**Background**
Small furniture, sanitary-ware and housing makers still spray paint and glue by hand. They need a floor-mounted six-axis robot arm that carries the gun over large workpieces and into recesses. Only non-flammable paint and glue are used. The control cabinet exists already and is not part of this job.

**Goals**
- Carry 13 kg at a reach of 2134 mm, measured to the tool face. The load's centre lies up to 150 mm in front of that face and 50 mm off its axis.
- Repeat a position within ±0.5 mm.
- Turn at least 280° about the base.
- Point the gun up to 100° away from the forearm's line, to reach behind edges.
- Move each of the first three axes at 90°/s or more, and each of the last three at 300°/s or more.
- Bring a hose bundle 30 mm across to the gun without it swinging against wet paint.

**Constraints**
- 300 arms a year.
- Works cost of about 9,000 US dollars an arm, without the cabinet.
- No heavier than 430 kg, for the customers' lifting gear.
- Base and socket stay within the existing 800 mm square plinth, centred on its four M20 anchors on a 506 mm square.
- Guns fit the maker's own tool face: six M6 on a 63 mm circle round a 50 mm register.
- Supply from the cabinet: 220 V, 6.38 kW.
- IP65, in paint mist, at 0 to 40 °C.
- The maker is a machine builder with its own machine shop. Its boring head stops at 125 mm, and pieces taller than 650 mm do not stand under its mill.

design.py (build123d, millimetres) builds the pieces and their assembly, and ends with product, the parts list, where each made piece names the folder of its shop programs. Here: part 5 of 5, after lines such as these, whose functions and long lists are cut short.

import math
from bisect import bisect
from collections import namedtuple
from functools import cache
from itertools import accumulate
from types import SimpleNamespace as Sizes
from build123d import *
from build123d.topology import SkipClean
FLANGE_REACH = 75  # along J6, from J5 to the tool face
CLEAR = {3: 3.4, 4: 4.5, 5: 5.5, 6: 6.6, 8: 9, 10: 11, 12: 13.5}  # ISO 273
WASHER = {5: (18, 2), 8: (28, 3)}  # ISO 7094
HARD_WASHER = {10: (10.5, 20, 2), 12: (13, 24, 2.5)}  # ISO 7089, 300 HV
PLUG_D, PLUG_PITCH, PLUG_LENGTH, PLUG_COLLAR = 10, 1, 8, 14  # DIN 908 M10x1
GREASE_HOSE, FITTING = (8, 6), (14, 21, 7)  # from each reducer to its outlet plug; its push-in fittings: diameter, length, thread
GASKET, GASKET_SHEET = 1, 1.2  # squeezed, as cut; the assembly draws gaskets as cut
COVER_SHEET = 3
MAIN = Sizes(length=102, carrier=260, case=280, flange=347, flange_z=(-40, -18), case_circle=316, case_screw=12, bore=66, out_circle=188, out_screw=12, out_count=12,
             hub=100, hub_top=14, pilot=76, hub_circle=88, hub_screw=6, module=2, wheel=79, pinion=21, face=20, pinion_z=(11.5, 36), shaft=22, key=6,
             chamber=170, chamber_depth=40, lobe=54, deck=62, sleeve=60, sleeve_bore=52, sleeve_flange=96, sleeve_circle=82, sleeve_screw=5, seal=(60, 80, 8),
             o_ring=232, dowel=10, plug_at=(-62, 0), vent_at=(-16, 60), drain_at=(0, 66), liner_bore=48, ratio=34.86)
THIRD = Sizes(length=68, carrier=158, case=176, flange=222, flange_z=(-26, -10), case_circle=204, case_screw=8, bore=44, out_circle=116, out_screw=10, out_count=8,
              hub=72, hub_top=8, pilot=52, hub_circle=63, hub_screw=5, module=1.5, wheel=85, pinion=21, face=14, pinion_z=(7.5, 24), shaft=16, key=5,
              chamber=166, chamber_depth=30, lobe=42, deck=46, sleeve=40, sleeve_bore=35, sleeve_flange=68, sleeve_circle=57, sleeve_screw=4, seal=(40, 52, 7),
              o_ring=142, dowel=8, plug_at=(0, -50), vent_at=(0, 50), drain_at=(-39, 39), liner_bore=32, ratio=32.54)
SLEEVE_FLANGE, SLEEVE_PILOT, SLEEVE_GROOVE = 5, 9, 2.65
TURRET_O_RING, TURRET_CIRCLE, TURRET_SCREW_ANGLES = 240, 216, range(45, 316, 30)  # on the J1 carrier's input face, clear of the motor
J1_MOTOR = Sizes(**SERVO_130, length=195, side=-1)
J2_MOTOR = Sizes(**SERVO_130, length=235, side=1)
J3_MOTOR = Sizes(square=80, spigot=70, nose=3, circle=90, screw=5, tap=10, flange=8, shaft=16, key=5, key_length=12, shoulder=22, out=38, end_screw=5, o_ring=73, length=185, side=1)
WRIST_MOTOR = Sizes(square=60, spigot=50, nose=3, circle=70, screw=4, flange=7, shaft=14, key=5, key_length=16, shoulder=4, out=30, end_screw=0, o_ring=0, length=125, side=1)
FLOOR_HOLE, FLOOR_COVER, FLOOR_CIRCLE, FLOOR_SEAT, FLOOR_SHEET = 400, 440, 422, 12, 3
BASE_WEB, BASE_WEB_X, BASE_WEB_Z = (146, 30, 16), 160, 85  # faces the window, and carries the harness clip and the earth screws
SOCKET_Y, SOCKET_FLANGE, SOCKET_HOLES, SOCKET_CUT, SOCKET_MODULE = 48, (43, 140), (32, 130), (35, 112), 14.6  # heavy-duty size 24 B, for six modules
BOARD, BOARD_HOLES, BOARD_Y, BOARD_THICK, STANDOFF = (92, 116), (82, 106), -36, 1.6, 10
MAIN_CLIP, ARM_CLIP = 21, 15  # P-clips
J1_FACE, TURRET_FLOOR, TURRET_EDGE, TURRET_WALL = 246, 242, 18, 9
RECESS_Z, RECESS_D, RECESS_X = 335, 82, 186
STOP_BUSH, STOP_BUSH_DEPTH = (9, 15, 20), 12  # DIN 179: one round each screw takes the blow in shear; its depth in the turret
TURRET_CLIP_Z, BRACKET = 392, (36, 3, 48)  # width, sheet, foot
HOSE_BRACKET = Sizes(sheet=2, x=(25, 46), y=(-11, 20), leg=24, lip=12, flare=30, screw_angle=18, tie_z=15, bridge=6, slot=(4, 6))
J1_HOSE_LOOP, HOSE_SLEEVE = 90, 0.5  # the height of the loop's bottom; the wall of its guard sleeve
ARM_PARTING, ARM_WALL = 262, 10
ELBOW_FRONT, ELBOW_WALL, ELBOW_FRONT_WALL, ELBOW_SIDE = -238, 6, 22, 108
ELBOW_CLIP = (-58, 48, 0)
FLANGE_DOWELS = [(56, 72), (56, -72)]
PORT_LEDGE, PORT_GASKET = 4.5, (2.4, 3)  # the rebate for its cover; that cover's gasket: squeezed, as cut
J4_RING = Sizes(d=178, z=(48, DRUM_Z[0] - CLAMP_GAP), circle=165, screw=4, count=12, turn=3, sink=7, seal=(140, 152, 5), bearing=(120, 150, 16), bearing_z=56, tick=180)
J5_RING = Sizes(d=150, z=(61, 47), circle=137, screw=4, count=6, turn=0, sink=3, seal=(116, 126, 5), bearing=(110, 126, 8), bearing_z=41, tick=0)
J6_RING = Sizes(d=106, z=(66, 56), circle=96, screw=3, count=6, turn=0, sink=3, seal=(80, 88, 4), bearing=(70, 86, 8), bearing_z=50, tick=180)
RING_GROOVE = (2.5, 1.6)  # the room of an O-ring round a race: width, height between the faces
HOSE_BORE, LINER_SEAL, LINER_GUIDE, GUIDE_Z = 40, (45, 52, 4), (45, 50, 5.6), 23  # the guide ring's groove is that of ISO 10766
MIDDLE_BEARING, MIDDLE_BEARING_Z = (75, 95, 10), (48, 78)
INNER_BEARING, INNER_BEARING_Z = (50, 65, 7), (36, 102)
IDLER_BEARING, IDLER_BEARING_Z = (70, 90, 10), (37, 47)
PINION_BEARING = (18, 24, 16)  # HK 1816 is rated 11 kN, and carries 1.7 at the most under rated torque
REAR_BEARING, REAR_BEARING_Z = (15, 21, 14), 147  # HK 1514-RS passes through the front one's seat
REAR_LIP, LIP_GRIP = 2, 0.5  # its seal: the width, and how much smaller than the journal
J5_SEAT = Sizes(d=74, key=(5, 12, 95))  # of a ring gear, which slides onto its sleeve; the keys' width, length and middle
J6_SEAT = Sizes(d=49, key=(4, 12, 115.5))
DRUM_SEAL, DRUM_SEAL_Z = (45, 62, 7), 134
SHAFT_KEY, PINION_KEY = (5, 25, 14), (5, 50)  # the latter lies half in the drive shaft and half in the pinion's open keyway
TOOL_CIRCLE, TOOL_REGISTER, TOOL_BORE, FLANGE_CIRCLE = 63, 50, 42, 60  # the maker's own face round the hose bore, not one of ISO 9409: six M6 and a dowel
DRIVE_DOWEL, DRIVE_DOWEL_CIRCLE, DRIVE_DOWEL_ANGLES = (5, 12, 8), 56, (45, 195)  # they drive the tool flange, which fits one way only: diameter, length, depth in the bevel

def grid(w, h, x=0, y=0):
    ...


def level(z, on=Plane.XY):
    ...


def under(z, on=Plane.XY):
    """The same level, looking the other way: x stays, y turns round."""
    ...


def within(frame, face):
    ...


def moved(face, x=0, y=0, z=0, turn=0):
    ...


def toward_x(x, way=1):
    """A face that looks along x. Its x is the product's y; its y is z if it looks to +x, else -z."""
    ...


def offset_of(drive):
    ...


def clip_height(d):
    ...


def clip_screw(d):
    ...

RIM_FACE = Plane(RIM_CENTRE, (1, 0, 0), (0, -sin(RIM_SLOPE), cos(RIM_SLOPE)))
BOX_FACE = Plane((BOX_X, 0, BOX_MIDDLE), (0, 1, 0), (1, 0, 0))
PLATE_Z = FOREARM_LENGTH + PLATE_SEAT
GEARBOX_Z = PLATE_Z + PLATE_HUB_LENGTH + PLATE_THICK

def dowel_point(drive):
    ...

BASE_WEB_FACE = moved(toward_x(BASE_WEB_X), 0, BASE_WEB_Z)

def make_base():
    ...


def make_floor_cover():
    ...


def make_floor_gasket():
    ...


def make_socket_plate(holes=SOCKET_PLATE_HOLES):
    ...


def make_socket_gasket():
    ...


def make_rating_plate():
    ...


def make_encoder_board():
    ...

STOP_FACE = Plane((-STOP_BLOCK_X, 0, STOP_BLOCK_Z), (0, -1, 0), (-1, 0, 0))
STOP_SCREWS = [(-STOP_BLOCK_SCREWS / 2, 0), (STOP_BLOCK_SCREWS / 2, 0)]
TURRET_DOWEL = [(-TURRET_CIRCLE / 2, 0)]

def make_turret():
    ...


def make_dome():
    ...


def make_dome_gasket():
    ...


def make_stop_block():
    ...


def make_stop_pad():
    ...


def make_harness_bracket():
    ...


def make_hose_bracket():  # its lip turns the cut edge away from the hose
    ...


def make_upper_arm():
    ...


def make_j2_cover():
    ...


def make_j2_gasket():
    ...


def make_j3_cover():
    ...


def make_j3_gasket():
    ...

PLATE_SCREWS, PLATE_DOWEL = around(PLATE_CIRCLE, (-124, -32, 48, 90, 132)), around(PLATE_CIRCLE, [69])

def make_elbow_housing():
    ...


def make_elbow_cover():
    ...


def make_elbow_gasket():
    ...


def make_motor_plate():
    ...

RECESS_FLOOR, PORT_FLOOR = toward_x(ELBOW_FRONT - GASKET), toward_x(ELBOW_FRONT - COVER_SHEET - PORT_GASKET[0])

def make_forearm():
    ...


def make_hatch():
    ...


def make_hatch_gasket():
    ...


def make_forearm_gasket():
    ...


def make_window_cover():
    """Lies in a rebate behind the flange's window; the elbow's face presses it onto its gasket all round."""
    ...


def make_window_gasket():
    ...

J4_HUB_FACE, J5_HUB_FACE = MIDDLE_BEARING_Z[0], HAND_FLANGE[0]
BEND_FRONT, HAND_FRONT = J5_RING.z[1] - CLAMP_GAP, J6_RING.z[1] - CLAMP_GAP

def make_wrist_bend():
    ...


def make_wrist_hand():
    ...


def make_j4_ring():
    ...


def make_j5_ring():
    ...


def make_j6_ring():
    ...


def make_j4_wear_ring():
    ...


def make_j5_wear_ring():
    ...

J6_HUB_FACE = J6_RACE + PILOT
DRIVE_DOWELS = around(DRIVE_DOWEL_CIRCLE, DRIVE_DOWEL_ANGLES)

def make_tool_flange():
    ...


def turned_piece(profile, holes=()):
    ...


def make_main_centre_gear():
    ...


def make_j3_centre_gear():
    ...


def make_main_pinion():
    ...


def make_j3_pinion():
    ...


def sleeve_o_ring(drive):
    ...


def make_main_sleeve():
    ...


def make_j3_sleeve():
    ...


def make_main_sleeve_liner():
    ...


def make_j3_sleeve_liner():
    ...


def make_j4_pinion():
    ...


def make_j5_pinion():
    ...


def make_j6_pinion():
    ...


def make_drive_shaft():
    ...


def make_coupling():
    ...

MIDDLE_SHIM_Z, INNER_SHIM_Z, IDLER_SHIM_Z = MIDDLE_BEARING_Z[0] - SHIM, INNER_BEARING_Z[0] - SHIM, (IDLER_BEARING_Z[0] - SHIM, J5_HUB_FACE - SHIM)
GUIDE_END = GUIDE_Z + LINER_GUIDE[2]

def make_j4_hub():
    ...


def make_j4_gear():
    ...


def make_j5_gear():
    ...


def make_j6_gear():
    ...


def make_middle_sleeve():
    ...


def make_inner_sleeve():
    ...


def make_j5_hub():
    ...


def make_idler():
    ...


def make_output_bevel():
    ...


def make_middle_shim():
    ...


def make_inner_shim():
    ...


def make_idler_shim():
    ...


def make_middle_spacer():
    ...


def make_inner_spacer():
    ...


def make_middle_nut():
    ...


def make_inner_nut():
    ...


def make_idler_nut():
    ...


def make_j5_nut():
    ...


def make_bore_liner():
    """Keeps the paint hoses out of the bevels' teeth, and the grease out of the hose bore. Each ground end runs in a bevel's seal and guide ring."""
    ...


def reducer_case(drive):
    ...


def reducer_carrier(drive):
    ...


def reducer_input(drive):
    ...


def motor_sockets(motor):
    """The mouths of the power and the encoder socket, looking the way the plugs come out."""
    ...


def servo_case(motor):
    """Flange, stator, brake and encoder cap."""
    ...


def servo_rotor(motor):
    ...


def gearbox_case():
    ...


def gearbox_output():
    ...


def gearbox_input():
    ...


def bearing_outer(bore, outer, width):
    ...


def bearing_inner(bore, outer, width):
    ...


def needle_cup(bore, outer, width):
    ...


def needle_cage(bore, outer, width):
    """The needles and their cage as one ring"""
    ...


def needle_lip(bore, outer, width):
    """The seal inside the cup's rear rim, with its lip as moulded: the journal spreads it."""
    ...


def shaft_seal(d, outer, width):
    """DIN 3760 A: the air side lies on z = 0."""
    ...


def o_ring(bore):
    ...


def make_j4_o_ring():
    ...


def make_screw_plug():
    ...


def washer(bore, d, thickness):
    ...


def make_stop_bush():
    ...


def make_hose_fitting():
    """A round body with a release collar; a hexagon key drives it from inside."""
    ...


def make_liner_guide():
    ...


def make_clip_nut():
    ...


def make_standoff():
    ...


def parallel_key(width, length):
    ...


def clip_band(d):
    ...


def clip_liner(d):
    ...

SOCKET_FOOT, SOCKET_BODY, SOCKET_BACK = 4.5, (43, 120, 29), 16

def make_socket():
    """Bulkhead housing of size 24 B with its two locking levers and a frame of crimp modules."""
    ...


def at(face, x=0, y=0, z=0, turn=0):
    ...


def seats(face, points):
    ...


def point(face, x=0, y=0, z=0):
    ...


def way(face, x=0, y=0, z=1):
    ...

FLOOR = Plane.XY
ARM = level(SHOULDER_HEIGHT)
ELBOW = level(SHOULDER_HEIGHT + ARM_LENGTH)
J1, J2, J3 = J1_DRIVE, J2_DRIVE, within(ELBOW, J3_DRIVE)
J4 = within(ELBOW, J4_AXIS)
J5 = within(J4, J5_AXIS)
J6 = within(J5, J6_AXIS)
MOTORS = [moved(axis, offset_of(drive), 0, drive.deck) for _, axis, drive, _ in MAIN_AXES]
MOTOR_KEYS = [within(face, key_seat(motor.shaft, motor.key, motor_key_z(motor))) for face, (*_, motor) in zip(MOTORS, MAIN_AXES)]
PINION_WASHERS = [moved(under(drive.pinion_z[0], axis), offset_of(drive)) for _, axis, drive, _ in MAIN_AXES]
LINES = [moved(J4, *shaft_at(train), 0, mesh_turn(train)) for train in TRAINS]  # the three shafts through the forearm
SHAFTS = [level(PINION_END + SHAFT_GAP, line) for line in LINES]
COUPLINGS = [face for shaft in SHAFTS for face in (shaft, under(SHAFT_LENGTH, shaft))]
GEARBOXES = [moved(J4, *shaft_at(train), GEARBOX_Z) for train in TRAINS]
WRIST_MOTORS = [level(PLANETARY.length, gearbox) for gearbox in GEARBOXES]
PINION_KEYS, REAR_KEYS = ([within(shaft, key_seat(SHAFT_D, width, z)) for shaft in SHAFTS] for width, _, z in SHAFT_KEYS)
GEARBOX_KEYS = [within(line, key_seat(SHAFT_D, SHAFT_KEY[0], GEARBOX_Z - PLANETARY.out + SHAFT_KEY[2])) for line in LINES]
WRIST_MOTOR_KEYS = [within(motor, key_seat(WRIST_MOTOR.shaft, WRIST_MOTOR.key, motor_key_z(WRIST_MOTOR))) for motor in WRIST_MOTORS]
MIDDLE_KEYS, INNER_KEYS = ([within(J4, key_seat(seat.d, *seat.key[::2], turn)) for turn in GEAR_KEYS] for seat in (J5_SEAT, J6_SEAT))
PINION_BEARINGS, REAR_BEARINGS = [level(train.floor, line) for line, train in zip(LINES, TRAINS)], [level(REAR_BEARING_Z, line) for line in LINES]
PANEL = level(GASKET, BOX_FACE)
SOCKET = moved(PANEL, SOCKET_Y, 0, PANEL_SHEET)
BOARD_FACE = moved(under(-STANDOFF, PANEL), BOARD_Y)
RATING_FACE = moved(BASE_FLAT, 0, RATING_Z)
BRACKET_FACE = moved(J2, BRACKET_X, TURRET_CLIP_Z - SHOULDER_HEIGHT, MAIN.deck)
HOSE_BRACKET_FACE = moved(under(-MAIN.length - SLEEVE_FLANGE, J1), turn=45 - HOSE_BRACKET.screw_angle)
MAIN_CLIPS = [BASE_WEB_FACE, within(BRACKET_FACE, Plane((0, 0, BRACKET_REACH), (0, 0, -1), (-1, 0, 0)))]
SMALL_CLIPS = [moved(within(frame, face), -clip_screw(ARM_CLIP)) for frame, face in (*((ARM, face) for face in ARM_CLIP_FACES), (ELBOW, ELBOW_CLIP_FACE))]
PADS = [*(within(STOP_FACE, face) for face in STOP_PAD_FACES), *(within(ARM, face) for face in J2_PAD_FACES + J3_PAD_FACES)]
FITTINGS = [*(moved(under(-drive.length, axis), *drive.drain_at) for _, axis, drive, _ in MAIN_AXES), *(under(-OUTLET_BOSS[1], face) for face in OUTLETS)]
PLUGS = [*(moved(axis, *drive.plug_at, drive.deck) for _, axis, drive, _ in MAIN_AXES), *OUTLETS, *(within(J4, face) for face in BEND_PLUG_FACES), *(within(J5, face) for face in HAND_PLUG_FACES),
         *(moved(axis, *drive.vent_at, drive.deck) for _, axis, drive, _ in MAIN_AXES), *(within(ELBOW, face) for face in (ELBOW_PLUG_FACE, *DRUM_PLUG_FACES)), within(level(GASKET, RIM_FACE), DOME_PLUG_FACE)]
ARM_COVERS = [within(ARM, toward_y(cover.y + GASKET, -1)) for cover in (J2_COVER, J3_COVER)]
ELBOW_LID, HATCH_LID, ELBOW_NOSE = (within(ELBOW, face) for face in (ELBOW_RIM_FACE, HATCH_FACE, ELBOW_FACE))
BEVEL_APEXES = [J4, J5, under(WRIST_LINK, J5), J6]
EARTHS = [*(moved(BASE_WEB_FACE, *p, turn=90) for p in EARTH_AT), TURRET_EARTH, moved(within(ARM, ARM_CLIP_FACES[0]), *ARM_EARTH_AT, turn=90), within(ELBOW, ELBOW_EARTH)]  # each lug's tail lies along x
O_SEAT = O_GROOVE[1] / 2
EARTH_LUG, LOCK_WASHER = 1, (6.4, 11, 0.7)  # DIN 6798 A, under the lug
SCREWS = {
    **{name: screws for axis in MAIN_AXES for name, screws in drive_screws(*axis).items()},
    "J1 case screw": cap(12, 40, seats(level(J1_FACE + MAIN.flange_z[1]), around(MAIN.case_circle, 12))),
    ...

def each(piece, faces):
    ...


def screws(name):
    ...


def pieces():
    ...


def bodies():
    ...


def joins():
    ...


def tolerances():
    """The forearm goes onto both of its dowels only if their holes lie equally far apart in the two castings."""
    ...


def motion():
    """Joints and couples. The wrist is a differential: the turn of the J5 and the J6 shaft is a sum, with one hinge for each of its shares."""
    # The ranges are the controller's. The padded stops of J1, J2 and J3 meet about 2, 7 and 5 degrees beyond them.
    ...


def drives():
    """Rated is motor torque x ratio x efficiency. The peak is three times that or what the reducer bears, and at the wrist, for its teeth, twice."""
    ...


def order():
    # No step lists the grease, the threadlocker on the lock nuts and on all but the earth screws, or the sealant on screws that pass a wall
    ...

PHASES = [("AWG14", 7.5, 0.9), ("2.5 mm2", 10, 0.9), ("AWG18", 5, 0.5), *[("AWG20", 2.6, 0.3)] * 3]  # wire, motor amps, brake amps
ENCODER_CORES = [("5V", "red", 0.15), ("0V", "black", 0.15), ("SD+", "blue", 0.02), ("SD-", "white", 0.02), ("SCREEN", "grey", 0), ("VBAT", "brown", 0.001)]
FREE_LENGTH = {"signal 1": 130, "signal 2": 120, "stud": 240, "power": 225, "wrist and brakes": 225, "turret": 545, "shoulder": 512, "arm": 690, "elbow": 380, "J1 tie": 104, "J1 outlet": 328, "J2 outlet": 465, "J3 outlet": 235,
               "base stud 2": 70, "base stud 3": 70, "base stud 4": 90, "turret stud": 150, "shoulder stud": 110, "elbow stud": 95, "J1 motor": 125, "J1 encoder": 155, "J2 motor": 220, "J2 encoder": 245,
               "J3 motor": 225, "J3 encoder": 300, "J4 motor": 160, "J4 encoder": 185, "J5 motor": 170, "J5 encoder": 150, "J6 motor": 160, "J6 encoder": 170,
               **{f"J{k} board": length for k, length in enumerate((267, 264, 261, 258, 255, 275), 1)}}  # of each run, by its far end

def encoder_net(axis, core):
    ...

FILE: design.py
def harnesses():
    """Through the joints the harness is loose, greased single wires and thin pairs, with no jacket or braid to bind them: the stiffest bears 830 degrees a metre.

    Along their axes J1, J2 and J3 twist it by 640, 610 and 660 degrees a metre each way. The elbow's clip is closed with J3 in the middle of its range.
    """
    def contacts(rows, columns, module, steps, amps, x=0):
        y = SOCKET_MODULE * (module - 3.5)
        pins = {str(columns * r + c + 1): point(SOCKET, x + steps[0] * (c - (columns - 1) / 2), y + steps[1] * (r - (rows - 1) / 2), -SOCKET_BACK) for r in range(rows) for c in range(columns)}
        return {"on": "Socket-1", "by": "ferrule", "at": point(SOCKET, x, y, -SOCKET_BACK), "out": way(SOCKET, z=-1), "pins": pins, "amps": amps}

    def contact(k, pin):
        """Of the motor with this index: U, V, W, PE and the brake's pair."""
        return f"power.{4 * k + pin}" if k < 3 and pin < 5 else f"wrist and brakes.{4 * (k - 3) + pin if pin < 5 else 8 + 2 * k + pin}"

    def lug(k):
        return {"on": f"Earth screw-{k}", "by": "ring M6", "at": point(EARTHS[k - 1], z=LOCK_WASHER[2]), "out": way(EARTHS[k - 1], 1, 0, 0), "row": way(EARTHS[k - 1])}

    def run(start, *via, end, **more):
        return {"via": [start, FREE_LENGTH[end], *via, end], **more}

    def encoder_lead(harness, axis, start, end, cores, first=1):
        """The data pair in its own screen, and the supply beside it."""
        rows = [(core.startswith("S"), encoder_net(axis, core), str(pin), colour, amps) for pin, (core, colour, amps) in enumerate(cores, first)]
        harness["wires"] += [[net, f"{start}.{pin}", f"{end}.{pin}", f"AWG24 {colour} flex", amps] for paired, net, pin, colour, amps in rows if not paired]
        harness["cables"].append({"kind": "2x0.14 twisted-pair screened robot cable with drain wire", "d": 2.4, "from": start, "to": end,
                                  "cores": [[net, pin, pin, colour, amps] for paired, net, pin, colour, amps in rows if paired]})

    def grease_hose(k, *runs, **more):
        """From the reducer's carrier to the plug in the casting that turns with it, so no joint moves it."""
        ends = {f"J{k} {name}": {"on": f"Hose fitting-{j}", "by": "fitting", "at": point(FITTINGS[j - 1], z=FITTING[1]), "out": way(FITTINGS[j - 1])} for name, j in (("reducer", k), ("outlet", k + 3))}
        return {"name": f"J{k} grease hose", "after": "J3 output screw-1" if k == 3 else f"Hose fitting-{k + 3}", "ends": ends, "runs": list(runs), **more,
                "cables": [{"kind": "PU hose {}x{}".format(*GREASE_HOSE), "d": GREASE_HOSE[0], "from": f"J{k} reducer", "to": f"J{k} outlet"}]}

    # The J1 hose's sleeved loop turns with the turret. A tie keeps it off the axis; the harness passes under it, and rises on the axis.
    tie = point(HOSE_BRACKET_FACE, HOSE_BRACKET.x[0] - GREASE_HOSE[0] / 2 - HOSE_SLEEVE, 0, HOSE_BRACKET.tie_z)
    hoses = [grease_hose(1, run("J1 reducer", point(FLOOR, -33, 20, J1_HOSE_LOOP), end="J1 tie", cover="sleeve"),
                         run("J1 tie", point(FLOOR, *tie[:2], RECESS_Z - 25), point(FLOOR, -50, 0, RECESS_Z), end="J1 outlet"),
                         holds={"J1 tie": {"tie": "Hose bracket-1", "at": tie, "along": way(FLOOR)}}),
             grease_hose(2, run("J2 reducer", point(ARM, -65, 345, -20), point(ARM, -70, 330, 120), point(ARM, -55, 285, 230), end="J2 outlet")),
             grease_hose(3, run("J3 reducer", point(ARM, -48, ARM_PARTING, 900), point(ARM, -48, ARM_PARTING, 830), end="J3 outlet"))]
    clips = [("base", "Main clip liner-1", MAIN_CLIP), ("turret", "Main clip liner-2", MAIN_CLIP), ("shoulder", "Arm clip liner-1", ARM_CLIP), ("arm", "Arm clip liner-2", ARM_CLIP), ("elbow", "Arm clip liner-3", ARM_CLIP)]
    holds = {name: {"by": by, "at": point(face, z=clip_height(d)), "along": way(face, 0, 1, 0), "after": by} for (name, by, d), face in zip(clips, MAIN_CLIPS + SMALL_CLIPS)}
    ends = {"power": contacts(3, 4, 2, (7.5, SOCKET_MODULE), 40), "wrist and brakes": contacts(4, 6, 4.5, (5, SOCKET_MODULE / 2), 10)}
    runs = [*(run("base", point(BASE_WEB_FACE, 0, 40, 30), end=end, cover="braid") for end in ends),
            run("base", point(FLOOR, BASE_WEB_X - 10, 0, 30), point(FLOOR, 10, 0, 30), point(FLOOR, z=J1_HOSE_LOOP), point(J1, z=-MAIN.length), point(J1, z=MAIN.deck), end="turret"),
            run("turret", point(J2, z=MAIN.deck), point(J2, z=-MAIN.length), end="shoulder"), run("shoulder", end="arm", cover="braid"),
            run("arm", point(J3, z=-THIRD.length), point(J3, z=THIRD.deck), point(ELBOW, ELBOW_CLIP[0] + 25, *ELBOW_CLIP[1:]), end="elbow")]
    arm = {"name": "Arm", "after": "J3 output screw-1", "ends": ends, "holds": holds, "runs": runs, "wires": [], "cables": []}
    for k, hold in enumerate(("turret", "shoulder", "elbow"), 2):
        ends |= {name: {**lug(j), "after": f"Earth screw-{j}"} for name, j in ((f"base stud {k}", k), (f"{hold} stud", k + 3))}
        runs += [run("base", end=f"base stud {k}"), run(hold, end=f"{hold} stud")]
        arm["wires"].append(["PE", f"base stud {k}.1", f"{hold} stud.1", "AWG14 green-yellow flex"])
    links = [{"name": f"Encoder link {k}", "after": "Board screw-1", "ends": {"link": {"board": "Encoder board-1", "ref": f"J{k + 6}", "keyed": "numbered sleeve"}, f"signal {k}": contacts(3, 5, 6, (3, 4), 4, 16 * k - 24)},
              "runs": [run("link", end=f"signal {k}")], "wires": [], "cables": []} for k in (1, 2)]
    for k, (face, motor, (size, amps, brake)) in enumerate(zip(MOTORS + WRIST_MOTORS, (J1_MOTOR, J2_MOTOR, J3_MOTOR, *[WRIST_MOTOR] * 3), PHASES)):
        axis, copy = f"J{k + 1}", f"J{k + 1} motor-1" if k < 3 else f"Wrist motor-{k - 2}"
        for kind, by, mouth in zip(("motor", "encoder"), ("M23 6", "M17 6") if k < 2 else ("Mini-Fit 2x3", "Micro-Fit 2x3"), motor_sockets(motor)):
            mouth = within(face, mouth)
            ends[f"{axis} {kind}"] = {"on": copy, "by": by, "at": point(mouth), "out": way(mouth), "row": way(mouth, 1, 0, 0), "keyed": "numbered sleeve and lead length", "after": "J3 motor screw-1"}
            turn_back = [point(ELBOW, ELBOW_CLIP[0] - 25, *ELBOW_CLIP[1:]), point(mouth, z=65)] * (k > 2)
            runs.append(run("turret" if k < 2 else "elbow", *turn_back, end=f"{axis} {kind}", cover="braid"))
        ends[f"{axis} board"] = {"board": "Encoder board-1", "ref": axis, "keyed": "numbered sleeve"}
        runs.append(run("base", point(BASE_WEB_FACE, 0, 40, 30), end=f"{axis} board", cover="braid"))
        cores = [("U", f"{size} brown", amps), ("V", f"{size} black", amps), ("W", f"{size} grey", amps), ("PE", f"{size} green-yellow", 0), ("BRK+", "AWG24 red", brake), ("BRK-", "AWG24 blue", brake)]
        arm["wires"] += [[net if net == "PE" else f"{axis}_{net}", contact(k, pin), f"{axis} motor.{pin}", f"{wire} flex", current] for pin, (net, wire, current) in enumerate(cores, 1)]
        encoder_lead(arm, axis, f"{axis} board", f"{axis} encoder", ENCODER_CORES)
        encoder_lead(links[k // 3], axis, "link", f"signal {k // 3 + 1}", ENCODER_CORES[:5], 5 * (k % 3) + 1)
    return [*links, {"name": "Earth", "after": "Earth screw-1", "ends": {"shell": contacts(1, 1, 0, (0, 0), 40), "stud": lug(1)}, "runs": [run("shell", end="stud")], "wires": [["PE", "shell.1", "stud.1", "2.5 mm2 green-yellow"]]}, arm, *hoses]


if __name__ == "__main__":
    dowel = cache(lambda d, length: turned_piece([(0, 0), (d, 0, 0.6), (d, length, 0.6), (0, length)]))
    assembly = Compound(children=[
        at(FLOOR) * make_base(),  # Base-1
        at(under(FLOOR_SEAT)) * make_floor_gasket(),  # Floor gasket-1
        at(under(FLOOR_SEAT - GASKET)) * make_floor_cover(),  # Floor cover-1
        at(BOX_FACE) * make_socket_gasket(),  # Socket gasket-1
        at(PANEL) * make_socket_plate(),  # Socket plate-1
        at(SOCKET) * make_socket(),  # Socket-1
        *each(make_standoff(), seats(level(-STANDOFF, BOARD_FACE), grid(*BOARD_HOLES))),  # Standoff
        at(BOARD_FACE) * make_encoder_board(),  # Encoder board-1
        *each(washer(*LOCK_WASHER), EARTHS),  # Earth lock washer
        at(RATING_FACE) * make_rating_plate(),  # Rating plate-1
        at(FLOOR) * make_turret(),  # Turret-1
        at(RIM_FACE) * make_dome_gasket(),  # Dome gasket-1
        at(RIM_FACE, z=GASKET) * make_dome(),  # Dome-1
        at(STOP_FACE) * make_stop_block(),  # Stop block-1
        *each(make_stop_pad(), PADS),  # Stop pad
        *each(make_stop_bush(), seats(level(-STOP_BUSH_DEPTH, STOP_FACE), STOP_SCREWS)),  # Stop bush
        at(BRACKET_FACE) * make_harness_bracket(),  # Harness bracket-1
        at(HOSE_BRACKET_FACE) * make_hose_bracket(),  # Hose bracket-1
        at(ARM) * make_upper_arm(),  # Upper arm-1
        at(ARM_COVERS[0]) * make_j2_gasket(),  # J2 gasket-1
        at(ARM_COVERS[0], z=-COVER_SHEET) * make_j2_cover(),  # J2 cover-1
        at(ARM_COVERS[1]) * make_j3_gasket(),  # J3 gasket-1
        at(ARM_COVERS[1], z=-COVER_SHEET) * make_j3_cover(),  # J3 cover-1
        at(ELBOW) * make_elbow_housing(),  # Elbow housing-1
        at(ELBOW_LID) * make_elbow_gasket(),  # Elbow gasket-1
        at(ELBOW) * make_elbow_cover(),  # Elbow cover-1
        at(J4, z=PLATE_Z) * make_motor_plate(),  # Motor plate-1
        at(ELBOW) * make_forearm(),  # Forearm-1
        at(HATCH_LID) * make_hatch_gasket(),  # Hatch gasket-1
        at(HATCH_LID, z=GASKET) * make_hatch(),  # Hatch-1
        at(within(ELBOW, RECESS_FLOOR)) * make_forearm_gasket(),  # Forearm gasket-1
        at(within(ELBOW, PORT_FLOOR)) * make_window_gasket(),  # Window gasket-1
        at(within(ELBOW, PORT_FLOOR), z=PORT_GASKET[0]) * make_window_cover(),  # Window cover-1
        at(J4) * make_wrist_bend(),  # Wrist bend-1
        at(J5) * make_wrist_hand(),  # Wrist hand-1
        at(J4) * make_j4_ring(),  # J4 ring-1
        at(J5) * make_j5_ring(),  # J5 ring-1
        at(J6) * make_j6_ring(),  # J6 ring-1
        at(J4, z=J4_RING.z[1] + RING_GROOVE[1] / 2) * make_j4_o_ring(),  # J4 O-ring-1
        at(J5, z=BEND_FRONT + RING_GROOVE[1] / 2) * o_ring(J5_RING.bearing[1]),  # J5 O-ring-1
        at(J6, z=HAND_FRONT + RING_GROOVE[1] / 2) * o_ring(J6_RING.bearing[1]),  # J6 O-ring-1
        at(J5, z=J5_HUB_FACE - RING_GROOVE[1] / 2) * o_ring(IDLER_BEARING[1]),  # Hand O-ring-1
        at(J4) * make_j4_wear_ring(),  # J4 wear ring-1
        at(J5) * make_j5_wear_ring(),  # J5 wear ring-1
        at(J6) * make_tool_flange(),  # Tool flange-1
        *each(dowel(*DRIVE_DOWEL[:2]), seats(level(J6_HUB_FACE - DRIVE_DOWEL[2], J6), DRIVE_DOWELS)),  # Flange dowel
        *each(reducer_case(MAIN), [level(J1_FACE), J2]),  # Main reducer case
        *each(reducer_carrier(MAIN), [J1, J2]),  # Main reducer carrier
        *each(reducer_input(MAIN), [J1, J2]),  # Main reducer input
        *each(make_main_centre_gear(), [J1, J2]),  # Main centre gear
        *each(make_main_pinion(), [moved(axis, offset_of(MAIN)) for axis in (J1, J2)]),  # Main pinion
        *each(make_main_sleeve(), [J1, J2]),  # Main sleeve
        *each(make_main_sleeve_liner(), [J1, J2]),  # Main sleeve liner
        *each(o_ring(sleeve_o_ring(MAIN)), [level(SLEEVE_PILOT / 2 - MAIN.length, axis) for axis in (J1, J2)]),  # Main sleeve O-ring
        at(J1, z=-O_SEAT) * o_ring(TURRET_O_RING),  # Turret O-ring-1
        at(J1, z=MAIN.flange_z[0] + O_SEAT) * o_ring(MAIN.case + 5),  # J1 case O-ring-1
        *each(washer(*HARD_WASHER[12]), [under(0, seat) for k in (2, 1) for seat in SCREWS[f"J{k} output screw"].places]),  # Output washer
        *each(washer(*HARD_WASHER[10]), [under(0, seat) for seat in SCREWS["J3 output screw"].places]),  # J3 output washer
        *each(shaft_seal(*MAIN.seal), [under(MAIN.deck, axis) for axis in (J1, J2)]),  # Main seal
        *each(dowel(MAIN.dowel, 20), [moved(J1, *TURRET_DOWEL[0], -10), moved(J2, *dowel_point(MAIN)[0], -MAIN.length - 10)]),  # Main dowel
        *each(parallel_key(J1_MOTOR.key, J1_MOTOR.key_length), MOTOR_KEYS[:2]),  # Main key
        *each(washer(CLEAR[8], *WASHER[8]), PINION_WASHERS[:2]),  # Main washer
        *each(o_ring(J1_MOTOR.o_ring), [level(O_SEAT, motor) for motor in MOTORS[:2]]),  # Main motor O-ring
        at(MOTORS[0]) * servo_case(J1_MOTOR),  # J1 motor-1
        at(MOTORS[0]) * servo_rotor(J1_MOTOR),  # J1 rotor-1
        at(MOTORS[1]) * servo_case(J2_MOTOR),  # J2 motor-1
        at(MOTORS[1]) * servo_rotor(J2_MOTOR),  # J2 rotor-1
        at(J2, z=MAIN.flange_z[1] - O_SEAT) * o_ring(MAIN.case + 5),  # J2 case O-ring-1
        at(J2, z=O_SEAT - MAIN.length) * o_ring(MAIN.o_ring),  # J2 output O-ring-1
        at(J3) * reducer_case(THIRD),  # J3 reducer case-1
        at(J3) * reducer_carrier(THIRD),  # J3 reducer carrier-1
        at(J3) * reducer_input(THIRD),  # J3 reducer input-1
        at(J3) * make_j3_centre_gear(),  # J3 centre gear-1
        at(J3, offset_of(THIRD)) * make_j3_pinion(),  # J3 pinion-1
        at(J3) * make_j3_sleeve(),  # J3 sleeve-1
        at(J3) * make_j3_sleeve_liner(),  # J3 sleeve liner-1
        at(J3, z=SLEEVE_PILOT / 2 - THIRD.length) * o_ring(sleeve_o_ring(THIRD)),  # J3 sleeve O-ring-1
        at(under(THIRD.deck, J3)) * shaft_seal(*THIRD.seal),  # J3 seal-1
        at(J3, *dowel_point(THIRD)[0], -THIRD.length - 10) * dowel(THIRD.dowel, 20),  # J3 dowel-1
        at(MOTOR_KEYS[2]) * parallel_key(J3_MOTOR.key, J3_MOTOR.key_length),  # J3 key-1
        at(PINION_WASHERS[2]) * washer(CLEAR[5], *WASHER[5]),  # J3 washer-1
        at(MOTORS[2], z=O_SEAT) * o_ring(J3_MOTOR.o_ring),  # J3 motor O-ring-1
        at(MOTORS[2]) * servo_case(J3_MOTOR),  # J3 motor-1
        at(MOTORS[2]) * servo_rotor(J3_MOTOR),  # J3 rotor-1
        at(J3, z=THIRD.flange_z[1] - O_SEAT) * o_ring(THIRD.case + 5),  # J3 case O-ring-1
        at(J3, z=O_SEAT - THIRD.length) * o_ring(THIRD.o_ring),  # J3 output O-ring-1
        *each(servo_case(WRIST_MOTOR), WRIST_MOTORS),  # Wrist motor
        *each(servo_rotor(WRIST_MOTOR), WRIST_MOTORS),  # Wrist rotor
        at(GEARBOXES[0]) * gearbox_case(),  # J4 gearbox case-1
        at(GEARBOXES[0]) * gearbox_input(),  # J4 gearbox input-1
        at(LINES[0], z=GEARBOX_Z) * gearbox_output(),  # J4 gearbox output-1
        *each(gearbox_case(), GEARBOXES[1:]),  # Hand gearbox case
        *each(gearbox_input(), GEARBOXES[1:]),  # Hand gearbox input
        *each(gearbox_output(), [level(GEARBOX_Z, line) for line in LINES[1:]]),  # Hand gearbox output
        *each(make_drive_shaft(), SHAFTS),  # Drive shaft
        *each(make_coupling(), COUPLINGS),  # Coupling
        *each(parallel_key(*PINION_KEY), PINION_KEYS),  # Pinion key
        *each(parallel_key(*SHAFT_KEY[:2]), REAR_KEYS + GEARBOX_KEYS),  # Shaft key
        *each(parallel_key(WRIST_MOTOR.key, WRIST_MOTOR.key_length), WRIST_MOTOR_KEYS),  # Wrist motor key
        at(LINES[0]) * make_j4_pinion(),  # J4 pinion-1
        at(LINES[1]) * make_j5_pinion(),  # J5 pinion-1
        at(LINES[2]) * make_j6_pinion(),  # J6 pinion-1
        *each(needle_cage(*PINION_BEARING), PINION_BEARINGS),  # Pinion bearing cage
        *each(needle_cup(*PINION_BEARING), PINION_BEARINGS),  # Pinion bearing outer
        *each(needle_cage(*REAR_BEARING[:2], REAR_BEARING[2] - REAR_LIP), REAR_BEARINGS),  # Rear bearing cage
        *each(needle_cup(*REAR_BEARING), REAR_BEARINGS),  # Rear bearing outer

        *each(needle_lip(*REAR_BEARING), REAR_BEARINGS),  # Pinion seal
        at(under(DRUM_SEAL_Z, J4)) * shaft_seal(*DRUM_SEAL),  # Drum seal-1
        at(J4) * make_j4_hub(),  # J4 hub-1
        at(J4) * make_j4_gear(),  # J4 gear-1
        at(J4) * make_j5_gear(),  # J5 gear-1
        at(J4) * make_j6_gear(),  # J6 gear-1
        at(J4) * make_middle_sleeve(),  # Middle sleeve-1
        at(J4) * make_inner_sleeve(),  # Inner sleeve-1
        at(J5) * make_j5_hub(),  # J5 hub-1
        at(J5) * make_idler(),  # Idler-1
        at(J6) * make_output_bevel(),  # Output bevel-1
        *each(make_bore_liner(), [J4, J6]),  # Bore liner
        *each(shaft_seal(*LINER_SEAL), [under(GUIDE_Z, apex) for apex in BEVEL_APEXES]),  # Liner seal
        *each(make_liner_guide(), [under(GUIDE_END, apex) for apex in BEVEL_APEXES]),  # Liner guide
        *each(parallel_key(*J5_SEAT.key[:2]), MIDDLE_KEYS),  # Middle key
        *each(parallel_key(*J6_SEAT.key[:2]), INNER_KEYS),  # Inner key
        at(J4, z=MIDDLE_SHIM_Z) * make_middle_shim(),  # Middle shim-1
        at(J4, z=INNER_SHIM_Z) * make_inner_shim(),  # Inner shim-1
        *each(make_idler_shim(), [level(z, J5) for z in IDLER_SHIM_Z]),  # Idler shim
        at(J4) * make_middle_spacer(),  # Middle spacer-1
        at(J4) * make_inner_spacer(),  # Inner spacer-1
        at(J4) * make_middle_nut(),  # Middle nut-1
        at(J4) * make_inner_nut(),  # Inner nut-1
        at(J5) * make_idler_nut(),  # Idler nut-1
        at(J5) * make_j5_nut(),  # J5 nut-1
        at(J4, z=J4_RING.bearing_z) * bearing_outer(*J4_RING.bearing),  # J4 bearing outer-1
        at(J4, z=J4_RING.bearing_z) * bearing_inner(*J4_RING.bearing),  # J4 bearing inner-1
        at(J5, z=J5_RING.bearing_z) * bearing_outer(*J5_RING.bearing),  # J5 bearing outer-1
        at(J5, z=J5_RING.bearing_z) * bearing_inner(*J5_RING.bearing),  # J5 bearing inner-1
        at(J6, z=J6_RING.bearing_z) * bearing_outer(*J6_RING.bearing),  # J6 bearing outer-1
        at(J6, z=J6_RING.bearing_z) * bearing_inner(*J6_RING.bearing),  # J6 bearing inner-1
        *each(bearing_outer(*MIDDLE_BEARING), [level(z, J4) for z in MIDDLE_BEARING_Z]),  # Middle bearing outer
        *each(bearing_inner(*MIDDLE_BEARING), [level(z, J4) for z in MIDDLE_BEARING_Z]),  # Middle bearing inner
        *each(bearing_outer(*INNER_BEARING), [level(z, J4) for z in INNER_BEARING_Z]),  # Inner bearing outer
        *each(bearing_inner(*INNER_BEARING), [level(z, J4) for z in INNER_BEARING_Z]),  # Inner bearing inner
        *each(bearing_outer(*IDLER_BEARING), [level(z, J5) for z in IDLER_BEARING_Z]),  # Idler bearing outer
        *each(bearing_inner(*IDLER_BEARING), [level(z, J5) for z in IDLER_BEARING_Z]),  # Idler bearing inner
        at(J4, z=J4_RING.z[0]) * shaft_seal(*J4_RING.seal),  # J4 seal-1
        at(under(J5_RING.z[0], J5)) * shaft_seal(*J5_RING.seal),  # J5 seal-1
        at(under(J6_RING.z[0], J6)) * shaft_seal(*J6_RING.seal),  # J6 seal-1
        *each(clip_band(MAIN_CLIP), MAIN_CLIPS),  # Main clip band
        *each(clip_liner(MAIN_CLIP), MAIN_CLIPS),  # Main clip liner
        *each(clip_band(ARM_CLIP), SMALL_CLIPS),  # Arm clip band
        *each(clip_liner(ARM_CLIP), SMALL_CLIPS),  # Arm clip liner
        at(under(-BRACKET[1], MAIN_CLIPS[1]), clip_screw(MAIN_CLIP)) * make_clip_nut(),  # Clip nut-1
        *each(dowel(6, 16), [*seats(within(ELBOW, toward_x(ELBOW_FRONT - 6)), FLANGE_DOWELS), moved(J4, *PLATE_DOWEL[0], PLATE_Z - 7)]),  # Small dowel
        *each(washer(PLUG_D + 0.2, 13.5, 1), PLUGS),  # Sealing ring
        *each(make_screw_plug(), [level(1, plug) for plug in PLUGS]),  # Screw plug
        *each(make_hose_fitting(), FITTINGS),  # Hose fitting
        *screws("J1 sleeve screw"),  # J1 sleeve screw
        *screws("J1 gear screw"),  # J1 gear screw
        *screws("J1 motor screw"),  # J1 motor screw
        *screws("J1 pinion screw"),  # J1 pinion screw
        *screws("J2 sleeve screw"),  # J2 sleeve screw
        *screws("J2 gear screw"),  # J2 gear screw
        *screws("J2 motor screw"),  # J2 motor screw
        *screws("J2 pinion screw"),  # J2 pinion screw
        *screws("J3 sleeve screw"),  # J3 sleeve screw
        *screws("J3 gear screw"),  # J3 gear screw
        *screws("J3 motor screw"),  # J3 motor screw
        *screws("J3 pinion screw"),  # J3 pinion screw
        *screws("J1 case screw"),  # J1 case screw
        *screws("J2 case screw"),  # J2 case screw
        *screws("J3 case screw"),  # J3 case screw
        *screws("J1 output screw"),  # J1 output screw
        *screws("J2 output screw"),  # J2 output screw
        *screws("J3 output screw"),  # J3 output screw
        *screws("Floor screw"),  # Floor screw
        *screws("Rating screw"),  # Rating screw
        *screws("Panel screw"),  # Panel screw
        *screws("Socket screw"),  # Socket screw
        *screws("Board screw"),  # Board screw
        *screws("Earth screw"),  # Earth screw
        *screws("Clip screw"),  # Clip screw
        *screws("Bracket screw"),  # Bracket screw
        *screws("Stop screw"),  # Stop screw
        *screws("Pad screw"),  # Pad screw
        *screws("Dome screw"),  # Dome screw
        *screws("J2 cover screw"),  # J2 cover screw
        *screws("J3 cover screw"),  # J3 cover screw
        *screws("Elbow cover screw"),  # Elbow cover screw
        *screws("Plate screw"),  # Plate screw
        *screws("Gearbox screw"),  # Gearbox screw
        *screws("Wrist motor screw"),  # Wrist motor screw
        *screws("Set screw"),  # Set screw
        *screws("Forearm screw"),  # Forearm screw
        *screws("Hatch screw"),  # Hatch screw
        *screws("J4 ring screw"),  # J4 ring screw
        *screws("J5 ring screw"),  # J5 ring screw
        *screws("J6 ring screw"),  # J6 ring screw
        *screws("Hub screw"),  # Hub screw
        *screws("Hand screw"),  # Hand screw
        *screws("Flange screw"),  # Flange screw
    ])
    joints, couples = motion()
    product = {
        "name": "Six-axis spraying robot for non-flammable paint and glue, 13 kg at 2134 mm",
        "yearly": 300,
        "pieces": pieces(),
        "bodies": bodies(),
        "joins": joins(),
        "tolerances": tolerances(),
        "joints": joints,
        "couples": couples,
        "drives": drives(),
        "tools": [{"on": "Tool flange-1", "at": point(J6, z=FLANGE_REACH), "payload_kg": 13}],
        "order": order(),
        "harnesses": harnesses(),
        "stands": False,
        "mounted": ["Base-1"],
        "show": [{"move": {"J1": -40, "J2": 22, "J3": 18, "J4": 60, "J5": 45, "J6": -60}, "seconds": 1.2}, {"move": {"J1": 40, "J4": -60, "J5": -45, "J6": 60}, "seconds": 1.4},
                 {"move": {"J2": 38, "J3": 6}, "seconds": 0.6}, {"move": {"J1": -40, "J4": 60, "J5": 45, "J6": -60}, "seconds": 1.4},
                 {"move": {"J1": 0, "J2": 10, "J3": 45, "J4": -125, "J5": 140, "J6": 300}, "seconds": 1.2}, {"move": {f"J{k}": 0 for k in range(1, 7)}, "seconds": 1.2}],
        "spec": {"grams": 385000, "volts": 220, "watts": 6380, "ip": 65, "mates": [["Tool flange-1", f"PCD {TOOL_CIRCLE}"]],
                 "loads": [{"on": "Tool flange-1", "newtons": 128, "way": [0, 0, -1], "at": point(J6, z=FLANGE_REACH)}]},
    }
